Subject: Partial-hand prosthesis, left hand, four fingers

We are a specialist maker of hand prostheses and supply wearers through orthopaedic clinics. We need a passive prosthesis for people who have lost all four fingers at the knuckles but kept the thumb: four jointed fingers on a socket. We expect 150 hands a year. The fingers stay the same; the socket follows each wearer's scan.

The first wearer's left hand is 92 mm across at the ball of the thumb. The root of the thumb measures 36 x 30 mm and must stay free. The knuckle centres, mirrored from the right hand, stand 18.5 to 21 mm apart across the hand. Please keep each finger within 17 mm of width, with its tip 70 to 90 mm from the knuckle axis.

There is to be no battery. The wearer pushes a finger shut with the other hand or against a table. All three joints curl together, and the finger stays where it is left. We want holding positions from 20 to 60 degrees at the knuckle, no more than 12 degrees apart. Release must take 5 N or less, and must also work against a table edge. The finger then straightens by itself.

Wearers carry bags and cases. One finger must survive 97 kg (950 N) hung once from its middle segment in a hook grasp, and 400 N at the fingertip. The socket must stay on the hand under the same 950 N.

The hand is worn all day, so the whole should stay under 400 g. It meets sweat and rain and is rinsed under the tap. A finger should last 250,000 bends. Whatever touches skin has to be assessed to ISO 10993-1.

Clinics do the service. They must be able to change one finger with small hand tools, without disturbing the socket.

---

**1. What a suitcase handle does to one finger**

The handle hangs on the middle segment, with a lever of at most 48 mm about the knuckle pin. That gives 950 N x 0.048 m = 46 N m, trying to open the finger. The fingertip case gives 400 N x 0.081 m = 32 N m. So the hook grasp sizes the knuckle, its lock and its mount, and the fingertip case sizes the last joint.

**2. One push has to curl three joints**

Three separate locks would need three releases. A tendon only pulls, and it stretches. I use two crossed four-bar loops. A rack link from the base turns the middle link, and a short coupler turns the tip. The knuckle bends 80 degrees, the middle joint 59 and the tip 44. Pin spacings of 43 and 18.5 mm, plus 20 mm of fingertip, give a reach of 81 mm.

All four fingers share this one length. It keeps a single set of parts, but the little finger is longer than a natural one.

**3. Holding 46 N m inside a finger**

A friction brake of 8 mm radius would need 46 / 0.008 = 5.8 kN of drag, or 38 kN of clamping at a friction of 0.15. Teeth it must be. A toothed wheel round the knuckle pin would take the return spring's room, so the teeth go on the rack link, which is there anyway. A pawl on the main link drops into them.

There are seven locks, from 16.8 to 70.7 degrees, at most 9.7 apart.

**4. Two teeth share the load**

I estimate up to 7240 N on the treads at the first lock. One 6 mm wide nose bearing over 0.79 mm would see 7240 / (6 x 0.79) = 1530 MPa, above the steel's yield of about 1450. A second nose, one tooth lower, adds 0.57 mm and brings the mean to 890 MPa. Seven locks therefore need eight teeth.

The noses are raked 12 degrees, so the rack stays on them when the links give. Two dogs beside the noses come down on the main link and keep the pawl from flipping through. Rack link and pawl are 420 stainless at 52 HRC, which sweat can still pit.

**5. Letting go, and staying let go**

The pawl's paddle reaches 20 mm from its pin, on the back of the finger. A sprung ball presses on a two-sided cam: one face holds the pawl in, the other holds it lifted. Bending the finger fully does the same job, because a set screw in the rack link lifts the pawl. That is the release against a table. Near straight, the middle link's tail pushes the pawl back in.

The return spring has six coils of 0.9 mm wire and gives about 0.6 N mm per degree. Wound 45 degrees at straight, it gives 27 N mm. The moving parts, about 33 g at 40 mm, need 13.

**6. Fitting the knuckle into 14 mm**

The base is 10 mm wide, with a 7 mm gap for the spring and 5.2 mm for the rack link. The main link's fork straddles it with 0.1 mm a side and measures 14 mm outside. Between knuckles 18.5 mm apart that leaves about 4.5 mm.

The main, middle and tip links are 7075-T6 to save mass. The pawl pin puts an estimated 3510 N into the main link: 3510 / (2.5 x 5.8) = 242 MPa of bearing, under 7075's yield of about 500. The knuckle pin's bearing on the fork's 2 x 1.9 mm is still to be worked out. All joints turn on hardened dowels, 2.5 or 3 mm thick.

**7. Keeping the finger on the hand, yet removable**

The pull tips the base over its back end and lifts its palm end. At the first lock the pull's lever about that back end is 59 mm, and the hold's is 19 mm: 950 x 59 / 19 = 2950 N. Two M2 A4-70 screws there would yield at 2 x 2.07 x 450 = 1860 N. So a hook on a buried steel anchor holds a 2.5 mm pin in the base, and two M2 screws at the back only keep it seated. They draw the base down a 30 degree wedge, which pushes the pin into the hook without play.

**8. Steel anchor, nylon socket**

The anchor sits on the inner shell's solid crown. Two M2.5 A4-80 screws beside the hook take an estimated 3170 N and yield at 2 x 3.39 x 600 = 4070 N. They end in an aluminium nut plate, which loads the nylon in compression at 30 MPa instead of leaving the pull on threads formed in it. Slotted steel wings key the anchor into the epoxy as well.

**9. A socket that is different every time**

A carbon laminate would be stiffer, but it needs a cast and hand-placed anchors for each wearer. Two PA12 shells printed from the scan carry the anchor beds with them. The outer wall is 1.5 mm, the inner 1.3 mm, and epoxy joins them.

A 1.4 mm silicone liner meets the skin; its thumb opening is 42 x 34 mm. Three webbing stays of 2 kN each run from between the shells to a strap. The strap goes twice round the cuff, where the lined hand narrows from 95 to 70 mm, so a pull doesn't rest on the silicone's stretch.

**10. What touches the handle**

Printed PA12 fairings cover the two outer segments. Grooved silicone pads, about 1.1 mm thick, are moulded onto them for grip. The widest point, at the tip, is 15.0 mm.

**Making, for 600 fingers a year**
- Anchor, base, rack link and pawl: milled soft, then hardened. The rack's teeth are cut in one set-up, since a pitch error puts the load on one tooth until it beds in; the pitch tolerance isn't set yet.
- Main, middle and tip links: milled 7075, anodised.
- Coupler, wings and nut plate: laser-cut; the wings are also bent.
- Spring sleeve: turned acetal. Spring: coiled stainless wire.
- Shells and fairings: powder-printed PA12; the outer shell is lacquered.
- Liner and pads: room-curing silicone, moulded cold onto the nylon.
- Bought: dowels, screws, M4 ball plungers, webbing, strap. There are no cables or hoses.

**Assembly and service**
1. Fit the release screw to the rack link and pass this through the main link; pin the pawl; fit the plunger.
2. Pin the coupler, tip link and middle link.
3. Bond the hook pin into the base, put in spring and sleeve, wind the spring, and press in the knuckle and rack pins.
4. Oil the hinges, teeth and cam; slide on the padded fairings and screw them.
5. Screw the anchors to the inner shell in wet epoxy, with nut plates from the limb's side. Fill the pockets and mould the liner.
6. Thread the stays, bond the outer shell, and sew the stays to the strap.
7. Slide each finger under its hook from the palm, tip it down, bend it to uncover the holes, and fit two screws. Service reverses this step.

**Check against the brief**
- Hand width and knuckle spacing: met, 92 mm inside the liner and 18.5 to 21 mm.
- Finger width: met, 15.0 of 17 mm. Reach: met, 81 mm, within 70 to 90.
- Thumb opening: met, 42 x 34 mm for 36 x 30.
- Holding positions: met, 16.8 to 70.7 degrees, steps up to 9.7 of 12.
- Joint curl: met, by the linkage, without a battery.
- Self-straightening and release against a table: to be tested. The spring has twice the torque that the weight needs, but friction and the pawl's reset also draw on it, both still to be summed.
- Release force: to be tested; estimated at about 4 N.
- 950 N in a hook grasp: to be tested. The mean stresses above stay under yield, but the loaded tooth roots and the anchor plate beside its countersinks yield locally. It is a load to bear once, not a working load. Work out before release whether the hardened steel there yields without cracking; if not, enlarge the root rounds and thicken the plate. The knuckle pin's bearing on the fork has to be worked out too.
- 400 N at the fingertip: to be tested, after working out the last joint and the nylon round its post.
- Socket staying on at 950 N: to be tested; each stay alone is rated above it, but its glued and sewn ends have yet to be sized.
- Mass: not shown yet. It is an estimated 290 to 330 g before epoxy, which has at least 70 g left; the weight of its fill has to be added.
- 250,000 bends: to be tested, once the spring's fatigue is calculated: its wire reaches 1150 MPa at full bend. The mechanism is open so that it can be rinsed, and it needs oil afterwards.
- Sweat and rain: to be tested. The aluminium's bare bores rely on retaining compound as a seal, and the 420 steel on oil; if it pits, its grade must change.
- ISO 10993-1: to be tested on the cured silicone, and on the nylon and lacquer that the thumb touches.
- Changing a finger: met, two T6 screws; the socket stays shut.
- 150 hands a year: met by the processes chosen, none of which needs hard tooling.

design.py (build123d, millimetres) builds the pieces and their assembly, and ends with product, the parts list, where each made piece names the folder of its shop programs. Its other words: bodies: what moves as one, the first standing still; joins: how the copies of a body hold; joints: a tree, each at 0 in the pose drawn; flexible: thin and springy; stops: copies that meet at the end of a range; loops: pins that close a linkage; followers: pushed along until they touch; springs: their two ends; order: each copy with the way it comes from, and how far; show: about six seconds of the product at work; stands: false if it is held, hung or bolted down; mounted: what a wall, door or bench holds; in_place: wound, tied or threaded where it sits; carries: the load of its use; yearly: how many are made in a year; spec: the ratings, loads, sizes and flows of such a product; tools: tool points with their payload. Part 1 of 2:

FILE: design.py
"""Ratcheting partial-hand prosthesis: four passive fingers on a socket for a left hand."""

import functools
import math

from build123d import *


# A finger is drawn straight, with its knuckle pin at the origin: x toward the palm, z toward the tip, y across.
# Points are (x, z). A lean is an angle from +z toward +x; bending the finger makes it grow.


def out(point, lean, distance):
    """The point that lies so far from another at that lean."""
    return point[0] + distance * math.sin(math.radians(lean)), point[1] + distance * math.cos(math.radians(lean))


def lean_of(a, b):
    return math.degrees(math.atan2(b[0] - a[0], b[1] - a[1]))


def turned(point, centre, angle):
    return out(centre, lean_of(centre, point) + angle, math.dist(centre, point))


def eye(centre, radius):
    """A node of an outline that wraps round a circle; a plain node (x, z, r) is a corner rounded to r."""
    return *centre, radius, True


# Pins
B1, A1, HOOK, PAWL = (0, 0), (8.2, -2), (11.3, -6.9), (-7.2, 18.8)
A2, B3, B2, D, T = (-5.6, 32.4), (-1.5, 43), (4.3, 43), (-2.2, 55), (2.6, 61)  # under the fairings
BIG_PIN, SMALL_PIN, PIN_OVER = 3, 2.5, 0.005  # hardened dowels, and what their tolerance m6 adds
PRESS, RUN, LEAD_IN = -0.01, 0.03, 0.15  # holes under and over the pin
LIGHT_PRESS = -0.005  # in aluminium it leaves 200 MPa round a pin, in the plane of the plate, where 7075 bears 310 in sweat; the thin eyes under the fairings take no press at all
RACK_PIN = 3.02  # oversize, since no bore under 3 can be ground in the hardened base
CORE_W, GAP_W = 5, 5.2  # inner links, and the gaps that they swing in
LOCK_W, LOCK_GAP = 6, 6.2  # teeth and noses, and the main link's window for them
EDGE_R = 0.5
M2, M2_DRILL, M2_PILOT, M4 = 2, 1.6, 1.7, 4  # the pilot is for a screw that forms its own thread in nylon

# Travel
FULL_BEND = 80
LOCKS = (16.8, 26.5, 35.5, 44.1, 52.7, 61.4, 70.7)  # the knuckle angles at which the pawl holds, each on two of the eight teeth: from one to the next the rack moves on by NOSE_STEP
LIFT, TOOTH_LIFT = 22, 8.7  # the pawl's travel, and the most that a tooth lifts it

# Fingers: knuckle pin, tilt about x, y and z, bend at the knuckle
FINGERS = {
    "index": ((0.7, -30, 105), (-1, -1, -5), 0),
    "middle": ((-0.3, -11.5, 111.7), (1.5, 12.5, -6), LOCKS[0]),
    "ring": ((-0.3, 9.5, 104.2), (-7, 5, -2), LOCKS[2]),
    "little": ((-1, 30.5, 93.3), (-13, 0, -2), LOCKS[4]),
}

# Anchor and wings
SEAT, SEAT_R = (-2, -27), 20.6  # sunk in the shell
ANCHOR_W, ANCHOR_T, ANCHOR_ENDS = 16, 1.5, (-42, 42)  # buried
SCREW_LEAN, SCREW_PITCH, SCREW_L, SCREW_HEAD, SCREW_RIM = -18, 4.4, 6, 3.8, 0.3  # ISO 14581 M2, T6; the head's rim stands over the lug
BOSS_W, BOSS_H, BOSS_BACK, BOSS_PALM, BOSS_R, BOSS_BACK_R = 7.6, 2.2, 2.4, 1.7, 1, 2.4
KEY_SLOPE = 30  # the boss's back is a wedge, on which the screws draw the base back into the hook
HOOK_W, HOOK_LEAN, HOOK_FOOT = 5, -36, 8  # its lip lies square to the pin's pull, and its buttress runs back along the seat
HOOK_ROOF, HOOK_BED, HOOK_MOUTH = SMALL_PIN / 2 + 0.03, 1.6, 0.5  # the lip's underside, and the radii of its throat and its lead-in
HOOK_LIP, HOOK_NAPE = (1.2, 2.7), (-0.1, 2.85, 2.9)  # its top, 0.2 under the rack link's eye
SOCKET_SCREW_D, SOCKET_SCREW_L, SOCKET_SCREW_HEAD, SOCKET_SCREW_HOLE, SOCKET_PILOT = 2.5, 12, 4.7, 3.1, 2  # countersunk, T8: the back pair form their threads in the nylon, the pair beside the hook go into a nut plate
SOCKET_SINK, SOCKET_SCREW_RIM = 4.9, 0.4  # an ISO 14581 head is 1.5 high with its rim; the countersink is recessed by that rim, so the heads lie under the curved seat
SOCKET_SCREW_TOP = SEAT_R - (SOCKET_SINK - SOCKET_SCREW_HEAD) / 2
SOCKET_SCREWS = BACK_SCREWS, HOOK_SCREWS = (-33.5, 3.6), (33.5, 5.1)
NUT_L, NUT_W, NUT_T, NUT_R, NUT_AT = 15, 8, 4, 1.5, 13  # the nut plate lies so far from the seat's centre
NUT_PLAY, NUT_LEAN, NUT_RUN = 0.2, 197, 21  # its pocket opens toward the limb, and is then filled with epoxy
WING_T, WING_W, WING_L, WING_ROOT, WING_SPLAY = 0.4, 4.4, 8, 2.9, 14  # trimmed to clear their neighbours
WING_BEND, WING_BEND_R, WING_FLAT = 40, 0.5, 0.6
WING_SLOT_W, WING_SLOT_L, WING_SLOT_ROWS, WING_SLOT_PITCH = 1, 2.4, (2.7, 5.9), 1.8
WEB_W, WEB_ENDS, WEB_HOLE = 15, (-40, 40), 2.9  # the web is clamped under the anchor, since hardened 420 takes no spot weld
WING_R = SEAT_R - ANCHOR_T - WING_T

# Base
BASE_W, BASE_NARROW_W, BASE_STEP, BASE_STEP_LEAN, BASE_CHAMFER = 10, 9, (3.4, 0), 12, 0.3
LUG_H, LUG_BACK, HOOK_EYE_R = 6, 3, 2.15
LUG_TOP = out(SEAT, SCREW_LEAN, SEAT_R + LUG_H)
LUG_END = out(LUG_TOP, SCREW_LEAN + 90, -LUG_BACK)
BASE = [eye(HOOK, HOOK_EYE_R), eye(A1, 2.7), eye(B1, 2.8), (*out(LUG_TOP, SCREW_LEAN + 90, 2.4), 6), (*LUG_END, 0.8), (*out(LUG_END, SCREW_LEAN, -8), 0)]
SPRING_GAP, SPRING_WALL, SPRING_END, CORNER_R = 7, -5.7, 5.8, 1.5
POCKET_PLAY, POCKET_BACK, POCKET_R, KEY_H, SCREW_HOLE = 0.2, 1.5, 0.8, 1.7, 2.2  # the boss has play all round, but for its wedge
KEY_END = BOSS_W / 2 + POCKET_PLAY - POCKET_R
SCREW_DRAW = 0.04  # the countersinks lie so far toward the palm, so that the screws draw the base toward the back


# Return spring and its sleeve
WIRE, COIL_R, COIL_PITCH, COILS, PRELOAD = 0.9, 4.5, 0.93, 6, 45  # fitted straight; 27 N mm there, 76 and 1150 MPa at full bend
BASE_LEG, BASE_LEG_X, LINK_LEG = 4.8, -4.8, 8  # the short leg ends in the corner of the base's window, the long one bears on the bridge's edge
COIL_LEAN, COIL_SWING = 100, 0.4  # the legs press the coil this way on its sleeve, and further by this share of the bend
SLEEVE_D, SLEEVE_BORE, SLEEVE_L, SLEEVE_LEAD = 7, 3.05, 6.8, 0.4  # nine tenths of the coil's bore at full bend

# Main link
SHOULDER, SHOULDER_LEAN = (-1.8, 25.7), 58
MAIN = [eye(B1, 3.3), (0.3, 9, 22), (6, 29, 40), eye(B2, 2.4), eye(B3, 2.7), (0.4, 38.4, 3), (*out(SHOULDER, SHOULDER_LEAN, 2.4), 6), (*out(SHOULDER, SHOULDER_LEAN, -10.6), 3), (-10.5, 9.5, 18)]
FORK_W, FORK_GAP = 14, BASE_W + 0.2
FLANK = [(FORK_W / 2, -6, 0), (FORK_W / 2, 6, 30), (6, 19, 40), (4, 30.5, 20), (CORE_W / 2, 37, 10), (CORE_W / 2, 49, 0)]  # (y, z, r)
BRIDGE_X, BRIDGE_BACK, BRIDGE_FROM, BRIDGE_TO = -3.2, -11, 7.7, 14  # it carries the plunger, and its corner stands out of the link's back
STOP, STOP_LEAN, STOP_FROM = (0.4, 11.5), -24, 9.2  # the bridge's lip, on whose slope the rack link lands flat at full bend
WINDOW_END, RAMP_X, RAMP_LEAN = 22.8, 3.5, -28
FORK = [(FORK_GAP / 2, -6, 0), (FORK_GAP / 2, 5, 10), (4.4, 11.6, 5), (LOCK_GAP / 2, 15.5, 10), (LOCK_GAP / 2, WINDOW_END, CORNER_R)]
SLOT_W, SLOT_R, SLOT_REACH = 2.2, 6.5, 2.5  # for the coupler
MAIN_SLOT = out(B2, 55, SLOT_R - SLOT_REACH)

# Rack link
RACK_PALM = [eye(A1, 2.7), (7.6, 11, 40), (5.2, 18.7, 20), eye(A2, 2.8)]
RACK_CREST = [(-5.5, 29.2, 1.3), (-5.6, 26.6, 0.5), (-4.8, 25.7, 1.3), (-4.2, 24.1, 6), (-1.6, 20.4, 12)]  # a ramp without a tread, whose hump lifts the lower nose past the first tooth; then the teeth's tops
RACK_BELLY, RACK_NECK, RACK_EDGE_R = (12.8, 6), (-1.5, 5), 0.3  # the ends of its straight back, from the stop, and their radii; the neck is hollow round the spring
RACK_FLANK = [(CORE_W / 2, -6, 0), (CORE_W / 2, 12.5, 20), (LOCK_W / 2, 17.6, 10), (LOCK_W / 2, 26.3, 1), (CORE_W / 2, 27.6, 5), (CORE_W / 2, 37, 0)]  # (y, z, r)
TREAD_LEAN, TOOTH_ANGLE, ROOT_R = -96, 76, 0.15  # two treads lie flat on the two noses, whose rounds bed in the roots; their undercut keeps the rack on the noses as the links give
RELEASE_TIP, RELEASE_LEAN, RELEASE_L = (1.1, 11.2), 73, 5  # ISO 4026 M2

# Pawl
PAWL_W, STEM_W, HUB_R, HUB_FACE, PAWL_CHAMFER = 8.8, 2.4, 2.6, -4.2, 0.3
PAWL_BORE = 2.6  # leaves room for the quench; the plunger takes up the play
NOSE, NOSE_RAKE, NOSE_LEAN, NOSE_L = (-5.85, 26.9), 12, 4, 1.2  # the centre of the upper nose's round, and its two faces
NOSE_STEP, NOSE_REACH = 1.18, 0.4  # a second nose lies one tooth lower, and so far out along its tread
LOW_NOSE = out(out(NOSE, -NOSE_RAKE, -NOSE_STEP), 90 - NOSE_RAKE, NOSE_REACH)
NOSE_ROOT = out(out(LOW_NOSE, NOSE_LEAN + 90, ROOT_R), NOSE_LEAN, -NOSE_L)
NOSE_TIP, LOW_TIP = (out(nose, 45 + (NOSE_LEAN - NOSE_RAKE) / 2, ROOT_R / math.sin(math.radians(90 - NOSE_LEAN - NOSE_RAKE) / 2)) for nose in (NOSE, LOW_NOSE))
NOSE_GAP = out(NOSE_TIP, NOSE_LEAN, -NOSE_STEP / math.cos(math.radians(NOSE_LEAN + NOSE_RAKE)))  # the root of the groove between the two
DOG_BACK, DOG_LEAN, DOG_L = (-7, 26.9), 42, 3.2
KNEE, PADDLE_END, PADDLE_T, PADDLE_CORNER = out(DOG_BACK, DOG_LEAN, -13.9), (-20.3, 4.8), 1.3, 1
WAIST, WAIST_R, WAIST_W = (-13.4, 19), 5, 5.2
CAM_TIP_R, HEEL_ENDS = 0.2, (-12.4, -9.7)  # the heel lies flat on the bridge at full lift
CAM_ENGAGED, CAM_RELEASED = 31, 5  # the pressure angles of its two faces; the first holds over a tooth's whole lift, so the pawl drops in up to a friction of 0.6

# Ball plunger, M4 x 9 with a 2.5 ball
PLUNGER_L, PLUNGER_LEAN, BALL_D = 9, 180, 2.5
BALL_AT, BALL_STROKE, BALL_SET = 5.1, 0.8, 0.03  # the ball's distance from the pawl's pin; it is screwed in until the engaged pawl presses the ball so far

# Middle link, coupler and tip link lie under the fairings
MIDDLE_W, MIDDLE_R = 8.4, 3.9
TAIL = [(*out(DOG_BACK, DOG_LEAN, -1), 0.5), (*out(DOG_BACK, DOG_LEAN, 5.3), 3)]  # this face resets the pawl, and lies flat on its dogs when the finger is straight
MIDDLE_BACK = [(-4.4, 50, 20), (-8.6, 32.2, 3)]
MIDDLE = [*TAIL, eye(B3, MIDDLE_R), eye(T, 3), *MIDDLE_BACK]
BACK_LEAN = lean_of(MIDDLE_BACK[1], MIDDLE_BACK[0])
WEB_PALM, WEB_FROM, WEB_TO, WEB_ARC, WEB_ARC_R = -2.2, 35.6, 41.8, (5.9, 49), 12.5
COUPLER_T, COUPLER_H = 2, 4.6
POST_LEAN, POST_L, POST_H = 20, 10, 5
POST_END = out(T, POST_LEAN, POST_L)
TIP_SLOT_LEAN = 105
TIP_SLOT = out(D, TIP_SLOT_LEAN + 90, SLOT_R - SLOT_REACH)
TIP_THREAD, TIP_DRILL = 5, 6.5

# Fairings: rows of (z, back, palm, half width, share of the depth behind the widest line)
PAD_T, BOND, SEAM_W, GROOVE_W, GROOVE_D = 1.1, 0.03, 0.3, 0.7, 0.45
FAIRING_RIM_R = 0.8
ROOM_W, ROOM_PLAY = 8.7, 0.25
MIDDLE_ROWS = [(26, -7.4, 10, 7.1, 0.2), (29, -9.4, 10.1, 7.2, 0.24), (33, -10.1, 10.2, 7.2, 0.27), (39, -9.6, 10.1, 7.2, 0.29), (45, -8.5, 9.9, 7.2, 0.33), (52, -6.9, 9.4, 7.2, 0.42), (57, -5.6, 9.1, 7, 0.48), (60, -4.2, 8.9, 6.5, 0.5)]
MIDDLE_FULL = (2.8, 3.6)
MIDDLE_SIDE = [(-2.2, 27.3, 2.5), (0.8, 33.5, 12), (5, 40.2, 12), (12, 46.4, 0), (12, 54.6, 0), (4, 57.5, 10), (-1.5, 57.7, 5), (-6, 59.4, 0), (-13, 59.4, 0), (-13, 31, 0), (-6.8, 27.3, 3)]
MIDDLE_SEAM = [(-5.2, 24), (-6.1, 33), (-5, 41), (-2.4, 49), (0.9, 57.3), (3, 62)]
MIDDLE_GROOVES = [((0.6, 51), (3.8, 52.8), (11, 53.6)), ((-1, 47.4), (3, 50), (11, 51.5)), ((-2.6, 42.9), (2.2, 46.6), (11, 49.4)), ((-3.8, 38.1), (1, 42.7), (11, 47.3)), ((-4.3, 33.2), (-1.9, 37), (1.4, 40.2))]
MOUTH = [(5.6, 24, 0), (5, 29.5, 0)]  # (y, z, r): it flares, and passes the pawl's dogs with 0.7 a side and more
RELIEF_W, PALM_RELIEF = 6.4, ((2.6, 50.6), (13, 43.2))
SLIDE_LEAN, LIP_Z = 10, 31  # the middle fairing slides on along the palm edges of the link's cheeks
CHANNEL_W, CHANNEL_BACK, CHANNEL_PALM, NOTCH_FROM, HORN_ROOM = 5.4, -5.3, 5.3, 53.8, ((-2, 46), (-5.6, 55))  # room for the tip link's horn and post
FAIRING_SCREW_AT, FAIRING_SCREW_TOP, FAIRING_SCREW_L = 7, 2.2, 3  # ISO 4026 M2
DIMPLE_D, DIMPLE_DEPTH, DRILL_POINT = 2.1, 0.63, 118  # the screw bears in it, and so draws the fairing up against the cheeks
TIP_ROWS = [(57, -4.9, 10.3, 6.7, 0.52), (61, -5, 11.1, 7.2, 0.52), (65.5, -3.9, 12.3, 7.5, 0.48), (71.5, -1.3, 13.8, 7.1, 0.45), (76, 2, 13.1, 5.7, 0.46), (79, 4.5, 11, 3.7, 0.48), (80.3, 6, 9.2, 1.9, 0.5), (80.7, 7.1, 7.9, 0.5, 0.5)]
TIP_FULL = (2.3, 2.6)
TIP_SIDE = [(-8, 63.2, 0), (-2, 58.9, 3), (2.6, 58.4, 5), (17, 64.8, 0), (17, 84, 0), (-8, 84, 0)]
TIP_SEAM = [(2.9, 55), (2.9, 62), (2.6, 66), (2.4, 69), (3.8, 72.5), (5.6, 76.5), (6.5, 80), (6.8, 86)]
TIP_GROOVES = [((4.4, 62.1), (8, 62.3), (14, 65.4)), ((4.4, 64.1), (8.2, 64.1), (14.5, 67.5)), ((4.4, 66.1), (8.3, 66), (15, 69.7)), ((4.4, 68.1), (8.5, 67.9), (15, 71.7)), ((4.9, 70.1), (8.7, 69.9), (15, 73.7)), ((6.3, 72.1), (9.2, 71.9), (15, 75.6))]
TIP_ROOM = [(-4.2, 55, 0), (9.6, 55, 0), (9.6, 56, 0), eye(T, 3.3), (-1.4, 62.5, 1)]
POST_PLAY, TIP_FLOOR, TIP_PORT, TIP_SCREW_L = 0.3, 2, 4.1, 6  # ISO 4762 M2
KEY_SLIT_W = 0.5
SIDES = {"middle": (MIDDLE_SIDE, MIDDLE_SEAM), "tip": (TIP_SIDE, TIP_SEAM)}

# Shell and lined limb: rows of (z, back, palm, thumb end, little end, taper of the back, ball of the thumb, fullness)
SHELL_ROWS = [(10, -36.4, 18, -60, 43.4, 12.2, 17.6, 2.7), (52, -35.4, 17.4, -59, 42.6, 12, 17, 2.7), (65, -30, 17.1, -57.2, 42.2, 6.8, 11, 3.2), (76, -26, 16.7, -51, 41.8, 2.8, 6.1, 3.9),
              (86, -24, 16.3, -44.2, 41.6, 0.2, 3.1, 5), (98, -23.2, 16, -40.8, 41.4, -1.2, 1.6, 6.4), (120, -21.4, 15.4, -40, 41.2, -1.8, 1.4, 6.4)]
LIMB_ROWS = [(-6, -26.2, 13.8, -48.4, 20, 4, 10, 2.3), (13, -26.6, 13.8, -48.8, 21, 4.4, 10.4, 2.3), (30, -32, 14, -55.8, 38.8, 12, 17, 2.7), (41, -32, 13.9, -55.8, 38.9, 12, 17, 2.7), (52, -31.6, 13.6, -55.4, 38.7, 12, 16.8, 2.7),
             (62, -27.4, 13.4, -54.2, 37, 8, 12.4, 3), (69, -24.2, 12.8, -51, 26, 5.4, 9, 3.3), (75, -21, 11.5, -46.5, 13.5, 3.6, 6.5, 3.3), (79.5, -16.5, 8.5, -37, 2, 2.5, 4.5, 2.9), (82.5, -10, 3.5, -24, -5, 1, 1.5, 2.4),
             (83.5, -4.5, -1.5, -16, -12, 0, 0, 2)]
BALL_FADES = (-0.55, 0.7)  # where across the palm the ball of the thumb runs out
LITTLE_FULL = 7  # the shell's edge under the little finger is squarer
SHELL_T, INNER_T, LINER_T = 1.5, 1.3, 1.4
SHELL_GAP = 0.35  # epoxy fills it, round the inner shell's crown and over the anchors
SHELL_FROM, FLANGE_H, SOLID_FROM = 30, 1.5, 63  # the outer shell's rim stands on the inner one's flange
STRAP_AT, STRAP_W, STRAP_T, STRAP_LAP = 1, 16, 1.3, 40  # it goes twice round the cuff, behind the hand's bulge, and laps so far on top
STAYS = {"Back stay": (-30, -24, 180), "Palm stay": (22, -14, 20), "Side stay": (-4, 30, 90)}  # (x, y, the way that it faces): webbing that ties the shells to the strap
STAY_W, STAY_T, STAY_TO, STAY_PLAY = 16, 0.8, 48, 0.3
CREST = {"index": (-36, 7, 5.5), "middle": (-9.4, 9.6, -3.6), "ring": (-7, 9.6, 0), "little": (-7, 18, 2)}  # each knuckle's share of the top, and the swell behind it
CROWN_R = 22  # the top of the arch lies about so far from the seat's centre, and covers the anchor's rim
CREST_SIDE = [(-104, 46, 1), (-85, 28, 1), (-66, 22.8, 1), (-52, 22, 0.7), (-40, 22, 0.25), *((lean, CROWN_R, 0) for lean in (-30, -18, -4, 10, 24, 38)),
              (46, 22.5, 0), (54, 23.6, 0), (65, 25.4, 0), (80, 29.5, 0), (97, 38, 0), (111, 54, 0)]  # (lean, radius, share of the swell) about the seat's centre
BLEND_R, BLEND_RUN = 2.5, 3  # the top's edge is rounded beside each knuckle, and the round runs out at the steps between them
WINDOW_PLAY, WING_ROOM = 0.3, 15.6
THUMB_AT, THUMB_WAY = (8, -46, 60), (0.45, -0.85, 0.25)
THUMB = [(25.5, -7), (26, 3), (21.5, 13.5), (14, 20), (4, 23), (-7, 20), (-20, 9), (-26, -3), (-21, -17), (-3, -23), (16, -19)]
RIM_R, RIM_PROUD = 1.7, 0.6
LIP = [(20.5, -6), (21, 1.5), (17.5, 9.5), (11, 15.5), (3, 17.5), (-5.5, 15), (-15.5, 7), (-21, -3), (-17, -14), (-2.5, -16.5), (13, -14)]  # the second, lower rim: the liner's opening
LIP_YAW, LIP_PROUD = 28, 1  # it is cut level, the way that the mould's plug is drawn, and the liner stands so far into the inner shell's opening


# ---------------------------------------------------------------- linkage

def elbow(a, reach_a, b, reach_b):
    """The pin at these distances from two others, on the back side of the line between them."""
    span = math.dist(a, b)
    return out(a, lean_of(a, b) - math.degrees(math.acos((reach_a**2 + span**2 - reach_b**2) / (2 * reach_a * span))), reach_a)


def linkage(bend):
    """For each link at that knuckle angle: a pin of it as drawn, where that pin is, and how far the link has turned."""
    b3, b2 = turned(B3, B1, bend), turned(B2, B1, bend)
    a2 = elbow(A1, math.dist(A1, A2), b3, math.dist(B3, A2))
    middle = lean_of(a2, b3) - lean_of(A2, B3)
    t = out(b3, lean_of(B3, T) + middle, math.dist(B3, T))
    d = elbow(b2, math.dist(B2, D), t, math.dist(T, D))
    return {"base": (B1, B1, 0), "main": (B1, B1, bend), "rack": (A1, A1, lean_of(A1, a2) - lean_of(A1, A2)), "middle": (B3, b3, middle),
            "coupler": (B2, b2, lean_of(b2, d) - lean_of(B2, D)), "tip": (T, t, (lean_of(d, t) - lean_of(D, T) + 90) % 360 - 90)}


def at(point, y=0, lean=0):
    """A place in the finger, with its z axis at that lean."""
    return Pos(point[0], y, point[1]) * Rot(0, lean, 0)


def place(finger, link):
    knuckle, tilt, bend = FINGERS[finger]
    drawn, now, angle = linkage(bend)[link]
    return Pos(*knuckle) * Rot(*tilt) * at(now, 0, angle) * Pos(-drawn[0], 0, -drawn[1])


def across(point, length):
    """The place of a pin or sleeve that lies across the finger."""
    return at(point, length / 2) * Rot(90, 0, 0)


def on_rack(point, bend):
    """Where a point of the main link lies on the rack link at that knuckle angle."""
    return turned(turned(point, B1, bend), A1, -linkage(bend)["rack"][2])


def cam_face(normal, along):
    """A point so far along the face of the cam that looks toward that lean, from its peak."""
    return out(out(CAM_TIP, normal, CAM_TIP_R), normal + 90, along)


TOOTH_ROOTS = [*(on_rack(NOSE, bend) for bend in LOCKS), on_rack(LOW_NOSE, LOCKS[-1])]
RACK_BACK = [(*on_rack(out(STOP, STOP_LEAN, along), FULL_BEND), radius) for along, radius in (RACK_BELLY, RACK_NECK)]
CAM_ARC = out(PAWL, PLUNGER_LEAN + 90, BALL_AT * math.tan(math.radians(CAM_ENGAGED)))  # the centre of the cam's engaged face
CAM_ARC_R = BALL_AT / math.cos(math.radians(CAM_ENGAGED)) - BALL_D / 2
CAM_TIP = out(CAM_ARC, PLUNGER_LEAN - CAM_ENGAGED + TOOTH_LIFT, CAM_ARC_R - CAM_TIP_R + 0.01)  # it passes the ball at 18 degrees of lift
HEEL = [(*turned((x, BRIDGE_TO), PAWL, LIFT), r) for x, r in zip(HEEL_ENDS, (1.5, 0.6))]
PLUNGER_AT = BALL_AT - BALL_D / 2 + BALL_STROKE - BALL_SET


def plunger_place(distance):
    """A place on the plunger's axis, so far from the pawl's pin, with its z axis toward the pin."""
    return at(out(PAWL, PLUNGER_LEAN, distance), 0, PLUNGER_LEAN - 180)


def release_place(distance):
    """A place on the release screw's axis, so far from its tip, with its z axis toward the palm."""
    return at(out(RELEASE_TIP, RELEASE_LEAN, distance), 0, RELEASE_LEAN)


# ---------------------------------------------------------------- sketches and skins

def outline(nodes, plane=Plane.XZ):
    """A face bounded by lines and tangent arcs, counter-clockwise through corners and round eyes."""
    wrap = lambda node: node[2] if len(node) > 3 else 0
    lines, edges = [], []
    for a, b in zip(nodes, nodes[1:] + nodes[:1]):
        side = lean_of(a, b) + math.degrees(math.acos((wrap(a) - wrap(b)) / math.dist(a[:2], b[:2])))
        lines.append([Vector(out(a, side, wrap(a))), Vector(out(b, side, wrap(b)))])
    ways = [(b - a).normalized() for a, b in lines]
    for k, node in enumerate(nodes):
        setback = (node[2] - wrap(node)) * math.tan(math.radians(ways[k - 1].get_angle(ways[k])) / 2)
        lines[k - 1][1] -= ways[k - 1] * setback
        lines[k][0] += ways[k] * setback
    for k, node in enumerate(nodes):
        if node[2]:
            edges.append(Edge.make_tangent_arc(lines[k - 1][1], ways[k - 1], lines[k][0]))
        edges.append(Edge.make_line(*lines[k]))
    return plane * Face(Wire(edges))


def corners(*points):
    return [(*point, 0) for point in points]


def plan(half, plane=Plane.YZ):
    """An outline that is the same on both sides of the finger."""
    return outline(half + [(-y, z, r) for y, z, r in reversed(half)], plane)


def bore(point, diameter, width):
    """A pin hole across a link of that width, with a lead-in at each mouth."""
    radius, end = diameter / 2, width / 2 - LEAD_IN
    section = plan([(end + 0.6, 0, 0), (end + 0.6, radius + 0.6, 0), (end, radius, 0)])
    return at(point) * Solid.revolve(section, 360, Axis.Y)


def flank_edges(part):
    """The rims of the two flanks of a link: every edge that neither crosses the finger nor a flank."""
    walls = [face for face in part.faces() if abs(face.normal_at().Y) < 0.01]
    return [edge for face in walls for edge in face.edges() if edge.bounding_box().min.Y * edge.bounding_box().max.Y > 0]


def even(rows, count):
    """Rows at even steps, on curves that pass through the given ones and never overshoot them."""
    steps = [math.hypot(b[0] - a[0], max(abs(v - u) for u, v in zip(a[1:5], b[1:5]))) for a, b in zip(rows, rows[1:])]
    rates = [[(v - u) / h for u, v in zip(a, b)] for a, b, h in zip(rows, rows[1:], steps)]
    slopes = [rates[0], *([2 * p * q / (p + q) if p * q > 0 else 0 for p, q in zip(a, b)] for a, b in zip(rates, rates[1:])), rates[-1]]
    result = []
    for i in range(count):
        s, k = i * sum(steps) / (count - 1), 0
        while k < len(steps) - 1 and s > steps[k]:
            s, k = s - steps[k], k + 1
        t, h = s / steps[k], steps[k]
        result.append([(1 + 2 * t) * (1 - t) ** 2 * a + t * (1 - t) ** 2 * h * p + t * t * (3 - 2 * t) * b + t * t * (t - 1) * h * q
                       for a, b, p, q in zip(rows[k], rows[k + 1], slopes[k], slopes[k + 1])])
    return result


def inset(rows, wall):
    """The rows of the surface that lies a wall's thickness further in."""
    result = []
    for k, row in enumerate(rows):
        below, above = rows[max(k - 1, 0)], rows[min(k + 1, len(rows) - 1)]
        inward = [way * (above[i] - below[i]) / (above[0] - below[0]) for i, way in zip((1, 2, 3, 4), (1, -1, 1, -1))]
        sink = math.sin(math.atan(sum(inward) / 4))
        sides = [row[i] + way * wall * (math.hypot(1, s) - s * sink) for i, way, s in zip((1, 2, 3, 4), (1, -1, 1, -1), inward)]
        result.append([row[0] - wall * sink, *sides, *row[5:]])
    return result


def oval(count, fullness):
    """Points round a rounded square of half width 1, from the back; the fullness on each side is 2 for a circle."""
    for k in range(count):
        u, v = -math.cos(math.tau * k / count), -math.sin(math.tau * k / count)
        n = fullness(u, v)
        size = (abs(u) ** n + abs(v) ** n) ** (1 / n)
        yield u / size, v / size


def skin(sections):
    return Solid.make_loft([Wire([Edge.make_spline([Vector(p) for p in points], periodic=True, parameters=list(range(len(points) + 1)))]) for points in sections])


@functools.cache
def finger_skin(segment, depth=0):
    """The outer body of the middle or tip segment, or the one that lies so deep in it."""
    rows, fullness = (MIDDLE_ROWS, MIDDLE_FULL) if segment == "middle" else (TIP_ROWS, TIP_FULL)
    rows = inset(even([(z, back, palm, -half, half, share) for z, back, palm, half, share in rows], 14), depth)
    return skin([[(back + (palm - back) * (share + u * (1 - share if u > 0 else share)), v * half, z) for u, v in oval(20, lambda u, v: fullness[u > 0])]
                 for z, back, palm, _, half, share in rows])


def hand_section(row, little_full=None):
    z, back, palm, near, far, taper, ball, full = row
    fade = lambda v: math.cos(math.pi / 2 * min(max((v - BALL_FADES[0]) / (BALL_FADES[1] - BALL_FADES[0]), 0), 1)) ** 2
    return [((back + v * taper) * (1 - u) / 2 + (palm + fade(v) * ball) * (1 + u) / 2, (near * (1 - v) + far * (1 + v)) / 2, z)
            for u, v in oval(32, lambda u, v: little_full if little_full and v > 0 else full)]


@functools.cache
def hand_skin(which, depth=0):
    """The outer body of the shell or of the lined limb, or the one that lies so deep in it."""
    if which == "shell":
        return skin([hand_section(row, LITTLE_FULL) for row in inset(even(SHELL_ROWS, 20), depth)])
    return skin([hand_section(row) for row in inset(even(LIMB_ROWS, 28), depth)])


def beside_seam(seam, side, shift=0):
    """The side view's part that lies toward the palm (1) or the back (-1) of a seam."""
    points = [Vector(x + shift, 0, z) for x, z in seam]
    far = [Vector(30 * side, 0, points[-1].Z), Vector(30 * side, 0, points[0].Z)]
    return Face(Wire([Edge.make_spline(points), *Wire.make_polygon([points[-1], *far, points[0]], close=False).edges()]))


def slab(face, width=30):
    """A side view drawn out evenly to both sides."""
    return Solid.extrude(Pos(0, -width / 2, 0) * face, (0, width, 0))


@functools.cache
def ribbed_skin(segment):
    with BuildPart() as grooves:
        with BuildSketch(Plane.XZ):
            for points in MIDDLE_GROOVES if segment == "middle" else TIP_GROOVES:
                SlotArc(Edge.make_three_point_arc(*points), GROOVE_W)
        extrude(amount=15, both=True)
        add(finger_skin(segment, GROOVE_D), mode=Mode.SUBTRACT)
    return finger_skin(segment) - grooves.part


# ---------------------------------------------------------------- anchor

def seat_band(inner, outer, start, end):
    """A strip of the side view that is curved round the seat's centre."""
    arcs = [Edge.make_three_point_arc(*(out(SEAT, lean, r) for lean in (start, (start + end) / 2, end))) for r in (inner, outer)]
    ends = [Edge.make_line(out(SEAT, lean, inner), out(SEAT, lean, outer)) for lean in (start, end)]
    return Plane.XZ * Face(Wire(arcs + ends))


def on_boss(along, height):
    """A point so far toward the palm from the screws' axes, and so high over the seat there."""
    return out(out(SEAT, SCREW_LEAN, SEAT_R + height), SCREW_LEAN + 90, along)


def on_key(height):
    """A point on the wedge that the boss and the base share."""
    return on_boss(height * math.tan(math.radians(KEY_SLOPE)) - BOSS_BACK, height)


def boss_side():
    return outline(corners(on_boss(BOSS_PALM, BOSS_H), on_key(BOSS_H), on_key(-0.8), on_boss(BOSS_PALM, -0.8)))


def boss_plan(height):
    side = BOSS_W / 2
    rim = [(BOSS_PALM, -side, BOSS_R), (BOSS_PALM, side, BOSS_R), (-BOSS_BACK, side, BOSS_BACK_R), (-BOSS_BACK, -side, BOSS_BACK_R)]
    return outline(rim, Plane(at(on_boss(0, height), 0, SCREW_LEAN)))


def hook_side():
    """The hook: it rises from a long buttress, reaches over the base's lower pin, and opens toward the palm."""
    spot = lambda along, up: out(out(HOOK, HOOK_LEAN + 90, along), HOOK_LEAN, up)
    (lip, _), (*nape, radius) = HOOK_LIP, HOOK_NAPE
    foot = [out(SEAT, lean, SEAT_R) for lean in (HOOK_FOOT, ANCHOR_ENDS[1])]
    horn = outline([*corners(*foot, (foot[1][0], HOOK[1]), spot(0, HOOK_ROOF)), (*spot(lip, HOOK_ROOF), HOOK_MOUTH), (*spot(*HOOK_LIP), HOOK_MOUTH), (*spot(*nape), radius)])
    return horn - Plane.XZ * Pos(*spot(0, HOOK_ROOF - HOOK_BED)) * Face(Wire.make_circle(HOOK_BED))


def screw_places(height, along=0):
    return [at(on_boss(along, height), side * SCREW_PITCH / 2, SCREW_LEAN) for side in (-1, 1)]


def socket_screw_places(height, *pairs):
    return [at(out(SEAT, lean, height), side * y, lean) for lean, y in pairs or SOCKET_SCREWS for side in (-1, 1)]


def nut_place():
    return at(out(SEAT, HOOK_SCREWS[0], NUT_AT), 0, HOOK_SCREWS[0])


def nut_pocket():
    """The side view of a nut plate's room, and of its way in."""
    lean, half = HOOK_SCREWS[0], NUT_W / 2 + NUT_PLAY
    back, palm = (out(out(SEAT, lean, NUT_AT), lean + 90, side * half) for side in (-1, 1))
    low = out(back, lean, -NUT_T)
    return outline(corners(palm, back, low, out(low, NUT_LEAN, NUT_RUN - NUT_T), out(palm, NUT_LEAN, NUT_RUN)))


def make_nut_plate():
    with BuildPart() as plate:
        with BuildSketch():
            RectangleRounded(NUT_W, NUT_L, NUT_R)
        extrude(amount=-NUT_T)
        with Locations(*[(0, side * HOOK_SCREWS[1]) for side in (-1, 1)]):
            Hole(SOCKET_SCREW_D / 2)
    return plate.part


def make_anchor():
    with BuildPart() as anchor:
        extrude(boss_plan(0), BOSS_H + 1, both=True)
        extrude(boss_side(), BOSS_W, both=True, mode=Mode.INTERSECT)
        extrude(seat_band(SEAT_R - ANCHOR_T, SEAT_R, *ANCHOR_ENDS), ANCHOR_W / 2, both=True)
        extrude(hook_side(), HOOK_W / 2, both=True)
        with Locations(*screw_places(0)):
            Cylinder(M2 / 2, 8, mode=Mode.SUBTRACT)
        with Locations(*socket_screw_places(SEAT_R - SOCKET_SCREW_RIM)):
            CounterSinkHole(SOCKET_SCREW_HOLE / 2, SOCKET_SINK / 2, 2 * ANCHOR_T, 90)
    return anchor.part


def wing_pair():
    """Two slotted wings in the flat, from their root at x = 0."""
    with BuildSketch() as wings:
        for side in (-1, 1):
            with Locations(Pos(0, side * WING_ROOT) * Rot(0, 0, side * WING_SPLAY)):
                with Locations((WING_L / 2 - 1, 0)):
                    RectangleRounded(WING_L + 2, WING_W, 1.2)
                with Locations(*[(x, y * WING_SLOT_PITCH / 2) for x in WING_SLOT_ROWS for y in (-1, 1)]):
                    SlotOverall(WING_SLOT_L, WING_SLOT_W, mode=Mode.SUBTRACT)
        Rectangle(5, 20, align=(Align.MAX, Align.CENTER), mode=Mode.SUBTRACT)
    return wings.sketch


def wing_bend(end):
    """For the back (0) or palm (1) pair: the way round the seat, the centre of the bend, and the lean of the wings' normal."""
    way = 2 * end - 1
    root = out(out(SEAT, WEB_ENDS[end], WING_R), WEB_ENDS[end] + 90 * way, WING_FLAT)
    return way, out(root, WEB_ENDS[end], -WING_BEND_R), WEB_ENDS[end] + way * WING_BEND


def make_anchor_wings():
    with BuildPart() as wings:
        extrude(seat_band(WING_R, WING_R + WING_T, *WEB_ENDS), WEB_W / 2, both=True)
        for end, lean in enumerate(WEB_ENDS):
            way, centre, normal = wing_bend(end)
            flat = [out(SEAT, lean, WING_R), out(SEAT, lean, WING_R + WING_T), out(centre, lean, WING_BEND_R + WING_T), out(centre, lean, WING_BEND_R)]
            extrude(outline(corners(*flat[::-way])), WEB_W / 2, both=True)
            knee = seat_band(WING_BEND_R, WING_BEND_R + WING_T, lean, normal)
            extrude(Pos(centre[0] - SEAT[0], 0, centre[1] - SEAT[1]) * knee, WEB_W / 2, both=True)
            extrude(at(out(centre, normal, WING_BEND_R), 0, normal) * Rot(0, 0, 90 - 90 * way) * wing_pair(), WING_T)
        with Locations(*socket_screw_places(WING_R)):
            Cylinder(WEB_HOLE / 2, 3, mode=Mode.SUBTRACT)
    return wings.part


# ---------------------------------------------------------------- linkage pieces

def base_side():
    return outline(BASE) - Plane.XZ * Pos(*SEAT) * Face(Wire.make_circle(SEAT_R))


def base_window():
    """Seen from the tip: the room between the cheeks, for the spring and, narrower, for the rack link."""
    half = [(SPRING_WALL, SPRING_GAP / 2, CORNER_R), (SPRING_END - 1, SPRING_GAP / 2, CORNER_R), (SPRING_END + 0.2, GAP_W / 2, CORNER_R), (17, GAP_W / 2, 0)]
    return outline([(x, -y, r) for x, y, r in half] + half[::-1], Plane.XY)


def base_pocket(height):
    """The plan of the pocket for the anchor's boss, so high over the seat."""
    side, palm = BOSS_W / 2 + POCKET_PLAY, BOSS_PALM + POCKET_PLAY
    rim = [(palm, -side, POCKET_R), (palm, side, POCKET_R), (-POCKET_BACK, side, POCKET_R), (-POCKET_BACK, -side, POCKET_R)]
    return outline(rim, Plane(at(on_boss(0, height), 0, SCREW_LEAN)))


def make_base():
    with BuildPart() as narrow:
        extrude(base_side(), BASE_NARROW_W / 2, both=True)
        chamfer(flank_edges(narrow.part), BASE_CHAMFER)
    with BuildPart() as base:
        extrude(base_side(), BASE_W / 2, both=True)
        chamfer(flank_edges(base.part), BASE_CHAMFER)
        with BuildSketch(Plane(at(BASE_STEP, 0, BASE_STEP_LEAN))):
            Polygon((20, 0), (20, BASE_NARROW_W / 2 + 2), (-2, BASE_NARROW_W / 2 + 2), (BASE_NARROW_W / 2, 0), align=None)
            mirror(about=Plane.XZ)
        extrude(amount=15, both=True, mode=Mode.SUBTRACT)
        add(narrow.part)
        extrude(base_window(), 15, both=True, mode=Mode.SUBTRACT)
        extrude(base_pocket(BOSS_H + POCKET_PLAY), -4, mode=Mode.SUBTRACT)
        extrude(outline(corners(on_key(KEY_H), on_key(-0.5), out(on_key(KEY_H), SCREW_LEAN, -KEY_H - 0.5))), KEY_END, both=True, mode=Mode.SUBTRACT)
        with Locations(*[at(on_key(KEY_H), side * KEY_END, SCREW_LEAN) for side in (-1, 1)]):
            Cone((KEY_H + 0.5) * math.tan(math.radians(KEY_SLOPE)), 0, KEY_H + 0.5, align=(Align.CENTER, Align.CENTER, Align.MAX), mode=Mode.SUBTRACT)
        with Locations(*screw_places(LUG_H, SCREW_DRAW)):
            CounterSinkHole(SCREW_HOLE / 2, SCREW_HEAD / 2, LUG_H, 90)
        for hole in BASE_HOLES:
            add(bore(*hole), mode=Mode.SUBTRACT)
    return base.part


def slot_side(centre, lean):
    """The side view of a sawn slot: round at that centre, and open at that lean."""
    far = out(centre, lean, 12)
    return outline([eye(centre, SLOT_R), eye(far, SLOT_R)])


def fork_gap(end):
    """Seen from the back: the fork's gap, as far as that height."""
    (wide, start, _), (narrow, stop, _) = FORK[1:3]
    return plan([*FORK[:2], (wide - (wide - narrow) * (end - start) / (stop - start), end, CORNER_R)])


def bridge_side():
    return outline([(BRIDGE_X, BRIDGE_FROM, 0), (BRIDGE_X, BRIDGE_TO, 0), (BRIDGE_BACK, BRIDGE_TO, 0), (BRIDGE_BACK, BRIDGE_FROM, EDGE_R)])


def pawl_room():
    """Seen from the back: the slot in which the pawl and the rack link meet."""
    return plan([(LOCK_GAP / 2, BRIDGE_TO, CORNER_R), (LOCK_GAP / 2, 36, 0)])


def make_main_link():
    ramp_foot = (RAMP_X, WINDOW_END)
    with BuildPart() as link:
        extrude(outline(MAIN), FORK_W, both=True)
        extrude(plan(FLANK), 15, both=True, mode=Mode.INTERSECT)
        fillet(flank_edges(link.part), EDGE_R)
        extrude(bridge_side(), GAP_W / 2, both=True)
        extrude(Pos(STOP[0], 0, 0) * plan(FORK), 15, dir=(1, 0, 0), mode=Mode.SUBTRACT)
        extrude(Pos(BRIDGE_X, 0, 0) * fork_gap(STOP_FROM), 15, dir=(1, 0, 0), mode=Mode.SUBTRACT)
        extrude(Pos(BRIDGE_X, 0, 0) * fork_gap(BRIDGE_FROM), 10, dir=(-1, 0, 0), mode=Mode.SUBTRACT)
        above_ramp = outline(corners((-15, BRIDGE_TO), (RAMP_X, BRIDGE_TO), ramp_foot, out(ramp_foot, RAMP_LEAN, 14), (-15, 36)))
        add(Solid.extrude(Pos(-15, 0, 0) * pawl_room(), (30, 0, 0)) & slab(above_ramp), mode=Mode.SUBTRACT)
        extrude(outline(corners(STOP, (STOP[0], BRIDGE_TO + 1), out(STOP, STOP_LEAN, 3.4))), LOCK_GAP / 2, both=True, mode=Mode.SUBTRACT)
        extrude(slot_side(MAIN_SLOT, lean_of(B2, D)), SLOT_W / 2, both=True, mode=Mode.SUBTRACT)
        with Locations(plunger_place(PAWL[1] - (BRIDGE_FROM + BRIDGE_TO) / 2)):
            Cylinder(M4 / 2, BRIDGE_TO - BRIDGE_FROM + 2, mode=Mode.SUBTRACT)
        for hole in MAIN_HOLES:
            add(bore(*hole), mode=Mode.SUBTRACT)
    return link.part


def rack_side():
    """The rack link before its teeth are cut."""
    return outline([*RACK_PALM, *RACK_CREST, *RACK_BACK])


def tooth_gap(root):
    """The gap under a tread, round the centre of its root."""
    riser = TREAD_LEAN - TOOTH_ANGLE
    return outline([eye(root, ROOT_R), (*out(out(root, TREAD_LEAN + 90, ROOT_R), TREAD_LEAN, 2), 0), (*out(out(root, riser - 90, ROOT_R), riser, 3), 0)])


def make_rack_link():
    with BuildPart() as link:
        extrude(rack_side(), LOCK_W, both=True)
        extrude(plan(RACK_FLANK), 15, both=True, mode=Mode.INTERSECT)
        fillet(flank_edges(link.part), RACK_EDGE_R)
        for root in TOOTH_ROOTS:
            extrude(tooth_gap(root), LOCK_W, both=True, mode=Mode.SUBTRACT)
        with Locations(release_place(4)):
            Cylinder(M2 / 2, 10, mode=Mode.SUBTRACT)
        for hole in RACK_HOLES:
            add(bore(*hole), mode=Mode.SUBTRACT)
    return link.part


def pawl_blade():
    """The pawl's back, from the paddle to the dogs, whose feet stand on the main link's shoulder."""
    under_knee = out(KNEE, 122, PADDLE_T + 0.05)
    heel, toe = out(SHOULDER, SHOULDER_LEAN, -4.6), out(SHOULDER, SHOULDER_LEAN, -0.6)
    return outline([eye(PADDLE_END, PADDLE_T / 2), (*under_knee, 10), (*out(out(DOG_BACK, DOG_LEAN, -4.6), DOG_LEAN + 90, PADDLE_T), 2), (*heel, 1),
                    (*toe, 0.6), (*out(DOG_BACK, DOG_LEAN, DOG_L), 0.6), (*KNEE, 11.3)])


def pawl_hub():
    """The strut from the pin to the noses; the release screw pushes on its upright palm face."""
    under_back = lambda along: (*out(out(DOG_BACK, DOG_LEAN, along), DOG_LEAN + 90, 0.6), 0)
    return outline([eye(PAWL, HUB_R), (HUB_FACE, 18.4, 1), (HUB_FACE, 24, 0), under_back(-2.4), under_back(-8.8)])

def pawl_stem():
    """The rib under the paddle, with the heel that ends the lift, and the cam: a steep round face that engages the pawl, and a shallow hollow one that keeps it lifted."""
    released = cam_face(PLUNGER_LEAN + LIFT + CAM_RELEASED, 1.9)
    return outline([(-17.4, 12, 0), *HEEL, (*released, 1.3), eye(CAM_TIP, CAM_TIP_R), eye(CAM_ARC, CAM_ARC_R), (*out(PAWL, 90, HUB_R - 0.6), 0), (-10.4, 22.4, 0), (-15.6, 16.4, 0)])


def pawl_notch():
    """The room between the dogs; its two steps are the noses, which share the load."""
    top = -90 - NOSE_RAKE
    return outline([eye(out(NOSE_ROOT, NOSE_LEAN + 90, SLOT_R), SLOT_R), (8, 33, 0), (-10, 33, 0), (*out(out(NOSE, top + 90, ROOT_R), top, 4), 0), (*NOSE_TIP, ROOT_R), (*NOSE_GAP, 0), (*LOW_TIP, ROOT_R)])


def make_pawl():
    with BuildPart() as pawl:
        extrude(pawl_blade(), PAWL_W / 2, both=True)
        chamfer(flank_edges(pawl.part), PAWL_CHAMFER)
        extrude(pawl_hub(), LOCK_W / 2, both=True)
        extrude(pawl_stem(), STEM_W / 2, both=True)
        extrude(pawl_notch(), LOCK_GAP / 2, both=True, mode=Mode.SUBTRACT)
        with Locations(*[at(WAIST, side * (WAIST_W / 2 + WAIST_R), DOG_LEAN + 90) for side in (-1, 1)]):
            Cylinder(WAIST_R, 8, mode=Mode.SUBTRACT)
        paddle_lean = lean_of(PADDLE_END, KNEE)
        with Locations(*[at(out(PADDLE_END, paddle_lean, -PADDLE_T / 2), side * PAWL_W / 2, paddle_lean) * Rot(45, 0, 0) for side in (-1, 1)]):
            Box(4, PADDLE_CORNER * math.sqrt(2), PADDLE_CORNER * math.sqrt(2), mode=Mode.SUBTRACT)
        add(bore(*PAWL_HOLE), mode=Mode.SUBTRACT)
    return pawl.part


def fairing_screw_place(height):
    """A place on the fairing screw's axis, so high over the middle link's back, with its z axis outward."""
    return at(out(out(MIDDLE_BACK[1], BACK_LEAN, FAIRING_SCREW_AT), BACK_LEAN - 90, height), 0, BACK_LEAN - 90)


def middle_web():
    """What joins the middle link's cheeks: it lies between the rack link's eye and the main link's."""
    block = outline(corners((-10, WEB_FROM), (WEB_PALM, WEB_FROM), (WEB_PALM, WEB_TO), (-10, WEB_TO))) & outline(MIDDLE)
    return block.face() - Plane.XZ * Pos(*WEB_ARC) * Face(Wire.make_circle(WEB_ARC_R))


def make_middle_link():
    with BuildPart() as link:
        extrude(outline(MIDDLE), MIDDLE_W / 2, both=True)
        extrude(outline(MIDDLE), GAP_W / 2, both=True, mode=Mode.SUBTRACT)
        extrude(middle_web(), GAP_W / 2, both=True)
        with Locations(fairing_screw_place(-DIMPLE_DEPTH)):
            Cylinder(DIMPLE_D / 2, 1, align=(Align.CENTER, Align.CENTER, Align.MIN), mode=Mode.SUBTRACT)
            Cone(0, DIMPLE_D / 2, DIMPLE_D / 2 / math.tan(math.radians(DRILL_POINT / 2)), align=(Align.CENTER, Align.CENTER, Align.MAX), mode=Mode.SUBTRACT)
        for hole in MIDDLE_HOLES:
            add(bore(*hole), mode=Mode.SUBTRACT)
    return link.part


def make_coupler():
    with BuildPart() as coupler:
        extrude(outline([eye(B2, COUPLER_H / 2), eye(D, COUPLER_H / 2)]), COUPLER_T / 2, both=True)
        for point in (B2, D):
            add(across(point, COUPLER_T) * Solid.make_cylinder((SMALL_PIN + RUN) / 2, COUPLER_T), mode=Mode.SUBTRACT)
    return coupler.part


def tip_side():
    back, palm = (out(POST_END, POST_LEAN + 90, side * POST_H / 2) for side in (-1, 1))
    return outline([eye(D, COUPLER_H / 2), eye(T, POST_H / 2), (*palm, 0.4), (*back, 0.4), (*out(back, POST_LEAN, 1.2 - POST_L), 3)])


def make_tip_link():
    with BuildPart() as link:
        extrude(tip_side(), CORE_W / 2, both=True)
        extrude(slot_side(TIP_SLOT, TIP_SLOT_LEAN), SLOT_W / 2, both=True, mode=Mode.SUBTRACT)
        with Locations(at(POST_END, 0, POST_LEAN)):
            Hole(M2 / 2, TIP_THREAD)
            Hole(M2_DRILL / 2, TIP_DRILL)
        for hole in TIP_HOLES:
            add(bore(*hole), mode=Mode.SUBTRACT)
    return link.part


# Pin holes: place, diameter, and the link's width there
BASE_HOLES = [(B1, BIG_PIN + RUN, BASE_W), (A1, RACK_PIN + PRESS, BASE_NARROW_W), (HOOK, SMALL_PIN + RUN, BASE_NARROW_W)]  # the hook pin is bonded, since its bore is too small to grind
MAIN_HOLES = [(B1, BIG_PIN + LIGHT_PRESS, FORK_W), (PAWL, SMALL_PIN + LIGHT_PRESS, 2 * FLANK[2][0]), (B2, SMALL_PIN + RUN, CORE_W), (B3, BIG_PIN + RUN, CORE_W)]
RACK_HOLES = [(A1, RACK_PIN + RUN, CORE_W), (A2, BIG_PIN + RUN, CORE_W)]
PAWL_HOLE = (PAWL, PAWL_BORE, LOCK_W)
MIDDLE_HOLES = [(point, BIG_PIN + RUN, MIDDLE_W) for point in (A2, B3, T)]
TIP_HOLES = [(T, BIG_PIN + RUN, CORE_W), (D, SMALL_PIN + RUN, CORE_W)]


# ---------------------------------------------------------------- spring

def coil(bend):
    """The coil's centre and radius at that knuckle angle: it closes as it is wound up, and leans on its sleeve."""
    radius = COIL_R * COILS * 360 / (COILS * 360 + bend)
    return out(B1, COIL_LEAN + COIL_SWING * bend, radius - (WIRE + SLEEVE_D) / 2 - 0.02), radius


def spring_wire(bend):
    """The ends of the coil, the tips of the two legs, the lean at which the coil begins and the angle that it wraps, at that knuckle angle."""
    (centre, radius), edge = coil(bend), turned((BRIDGE_X, BRIDGE_FROM), B1, bend)
    first = math.degrees(math.atan2(BASE_LEG, radius) - math.asin((BASE_LEG_X - centre[0]) / math.hypot(BASE_LEG, radius))) - 180
    last = lean_of(centre, edge) - math.degrees(math.acos((radius + WIRE / 2) / math.dist(centre, edge)))
    wrap = COILS * 360 + last - first
    half = COIL_PITCH * wrap / 720
    start, end = out(centre, first, radius), out(centre, last, radius)
    base_tip, link_tip = out(start, first - 90, BASE_LEG), out(end, last + 90, LINK_LEG)
    return [Vector(x, y, z) for (x, z), y in ((base_tip, -half), (start, -half), (end, half), (link_tip, half))], first, wrap


def make_return_spring(bend):
    """One spring, wound up as far as that finger is bent."""
    (centre, radius), ((base_tip, start, end, link_tip), first, wrap) = coil(bend), spring_wire(bend)
    steps = 16 * COILS
    leans = [first + wrap * k / steps for k in range(steps + 1)]
    stations = [at(out(centre, lean, radius), start.Y + (end.Y - start.Y) * k / steps, lean + 90) for k, lean in enumerate(leans)]
    rings = [station * Wire.make_circle(WIRE / 2) for station in stations]
    with BuildPart() as spring:
        for k in range(0, steps, 8):
            add(Solid.make_loft(rings[k:k + 9]))
        extrude(Face(rings[0]), BASE_LEG, dir=base_tip - start)
        extrude(Face(rings[-1]), LINK_LEG, dir=link_tip - end)
    return spring.part


def make_spring_sleeve():
    with BuildPart() as sleeve:
        Cylinder(SLEEVE_D / 2, SLEEVE_L, align=(Align.CENTER, Align.CENTER, Align.MIN))
        Hole(SLEEVE_BORE / 2)
        chamfer(sleeve.edges().filter_by(GeomType.CIRCLE), SLEEVE_LEAD)
    return sleeve.part


# ---------------------------------------------------------------- fairings and pads

def on_slide(along, aside):
    """A point so far from the middle joint along the fairing's way on, and so far toward the palm."""
    return out(out(B3, SLIDE_LEAN, along), SLIDE_LEAN + 90, aside)


def middle_room():
    """The side view of the room for the middle link's cheeks; the hook load bears on their palm edges."""
    knee, (bulge_x, bulge_z, _) = MIDDLE_BACK
    lip = (bulge_x - ROOM_PLAY - (bulge_z - LIP_Z) * math.tan(math.radians(BACK_LEAN)), LIP_Z)
    return outline([*corners((-13, 22), on_slide(-20, MIDDLE_R), on_slide(21, MIDDLE_R), (-0.2, 63)), (knee[0] - ROOM_PLAY, *knee[1:]), *corners(lip, (-13, LIP_Z))])


def palm_relief():
    """The side view of the notch that the main link's neck enters as the finger bends."""
    inner, outer = PALM_RELIEF
    return outline(corners(inner, B3, (B3[0], 30), (outer[0], 30), outer))


def middle_channel():
    """The side view of the way that the tip link takes through the fairing."""
    return outline(corners(on_slide(-20, CHANNEL_BACK), on_slide(-20, CHANNEL_PALM), on_slide(21, CHANNEL_PALM), on_slide(21, CHANNEL_BACK)))


def back_shell(segment):
    """The bare nylon back of a segment, with its rims rounded."""
    side, seam = SIDES[segment]
    shell = finger_skin(segment) & slab(beside_seam(seam, -1)) & slab(outline(side))
    skins, ends = shell.faces().filter_by(GeomType.BSPLINE), shell.faces().filter_by(lambda face: face.geom_type in (GeomType.PLANE, GeomType.CYLINDER) and face.center().Z < TIP_SIDE[3][1])
    return shell.fillet(FAIRING_RIM_R, [edge for edge in ends.edges() if edge in skins.edges()])


def make_middle_fairing():
    """A closed sleeve: the shell on its back, and the core under its pad."""
    with BuildPart() as fairing:
        add(finger_skin("middle", PAD_T))
        extrude(outline(MIDDLE_SIDE), 15, both=True, mode=Mode.INTERSECT)
        add(back_shell("middle"))
        extrude(middle_room(), ROOM_W / 2, both=True, mode=Mode.SUBTRACT)
        extrude(plan(MOUTH), 15, both=True, mode=Mode.SUBTRACT)
        extrude(middle_channel(), CHANNEL_W / 2, both=True, mode=Mode.SUBTRACT)
        extrude(palm_relief(), RELIEF_W / 2, both=True, mode=Mode.SUBTRACT)
        extrude(outline(corners(HORN_ROOM[1], HORN_ROOM[0], (2, 55), (-2, 62), (-5.6, 62))), CHANNEL_W / 2, both=True, mode=Mode.SUBTRACT)
        extrude(plan([(CHANNEL_W / 2, NOTCH_FROM, 1.5), (CHANNEL_W / 2, 62, 0)]), 12, dir=(-1, 0, 0), mode=Mode.SUBTRACT)
        with Locations(fairing_screw_place(4)):
            Hole(M2_PILOT / 2, 5)
    return fairing.part


def pad_side(segment):
    """The part of the side view that a pad covers."""
    side, seam = SIDES[segment]
    return (outline(side) & beside_seam(seam, 1, SEAM_W)).face()


def make_middle_pad():
    with BuildPart() as pad:
        add(ribbed_skin("middle"))
        extrude(pad_side("middle"), 15, both=True, mode=Mode.INTERSECT)
        add(finger_skin("middle", PAD_T - BOND), mode=Mode.SUBTRACT)
        extrude(middle_room(), ROOM_W / 2, both=True, mode=Mode.SUBTRACT)
        extrude(palm_relief(), RELIEF_W / 2, both=True, mode=Mode.SUBTRACT)
    return pad.part


def make_tip_fairing():
    with BuildPart() as fairing:
        add(finger_skin("tip", PAD_T))
        extrude(outline(TIP_SIDE), 15, both=True, mode=Mode.INTERSECT)
        add(back_shell("tip"))
        extrude(outline(TIP_ROOM), ROOM_W / 2, both=True, mode=Mode.SUBTRACT)
        with BuildSketch(Plane(at(POST_END, 0, POST_LEAN))):
            Rectangle(POST_H + POST_PLAY, CORE_W + POST_PLAY)
        extrude(amount=-POST_L, mode=Mode.SUBTRACT)
        with Locations(at(out(POST_END, POST_LEAN, 12), 0, POST_LEAN)):
            CounterBoreHole(SCREW_HOLE / 2, TIP_PORT / 2, 12 - TIP_FLOOR, 13)
    return fairing.part


def key_slit():
    """The side view of the slit in the pad that stretches open for the tip screw and its key."""
    spot = lambda across, along: out(out(POST_END, POST_LEAN + 90, across * TIP_PORT / 2), POST_LEAN, along)
    return outline(corners(spot(-1, TIP_FLOOR), spot(1, TIP_FLOOR), spot(1, 14), spot(-1, 14)))


def make_tip_pad():
    with BuildPart() as pad:
        add(ribbed_skin("tip"))
        extrude(pad_side("tip"), 15, both=True, mode=Mode.INTERSECT)
        add(finger_skin("tip", PAD_T - BOND), mode=Mode.SUBTRACT)
        extrude(key_slit(), KEY_SLIT_W / 2, both=True, mode=Mode.SUBTRACT)
    return pad.part


# ---------------------------------------------------------------- socket

def crest_section(x, y, z, yaw, swell, depth):
    """A section across the shell's top, with the crown of its arch at that point and its back swollen by so much."""
    side = [Vector(out(SEAT, lean, radius + swell * share)) for lean, radius, share in CREST_SIDE]
    ways = [(b - a).normalized() for a, b in zip(side[:1] + side, side[1:] + side[-1:])]
    side = [point + Vector(way.Y, -way.X) * depth for point, way in zip(side, ways)]
    skirt = Wire.make_polygon([side[-1], (90, -130), (-90, -130), side[0]], close=False)
    return Pos(x, y, z) * Rot(90, 0, 0) * Rot(0, yaw, 0) * Pos(-SEAT[0], -SEAT[1] - CROWN_R) * Wire([Edge.make_spline(side, parameters=[lean for lean, _, _ in CREST_SIDE]), *skirt.edges()])


@functools.cache
def crest(depth=0):
    """All that lies under the shell's top, which rolls from one knuckle's seat to the next."""
    ends, faces = [], []
    for k, (finger, (near, far, swell)) in enumerate(CREST.items()):
        _, lean, yaw = FINGERS[finger][1]
        for y in (near + (depth if k == 1 else -depth), far + (depth if k == 0 else -depth)):
            ends.append((*(place(finger, "base") * at(out(SEAT, -lean, CROWN_R), y)).position, yaw, swell))
    for k, (a, b) in enumerate(zip(ends, ends[1:])):
        steps = [(t, t * t * (3 - 2 * t)) for t in (i / 6 for i in range(7))] if k % 2 else [(0, 0), (1, 1)]
        rows = [[u + (v - u) * share for u, v, share in zip(a, b, (rise, run, rise, rise, rise))] for run, rise in steps]
        faces += Shell.make_loft([crest_section(*row, depth) for row in rows]).faces()
    return Solid(Shell([*faces, Face(crest_section(*ends[0], depth)), Face(crest_section(*ends[-1], depth))])).fix()


THUMB_PLANE = Plane(THUMB_AT, x_dir=(-THUMB_WAY[1], THUMB_WAY[0], 0), z_dir=THUMB_WAY)
LIP_PLANE = Plane(Pos(*THUMB_AT) * Rot(0, 0, LIP_YAW) * Rot(90, 0, 0))
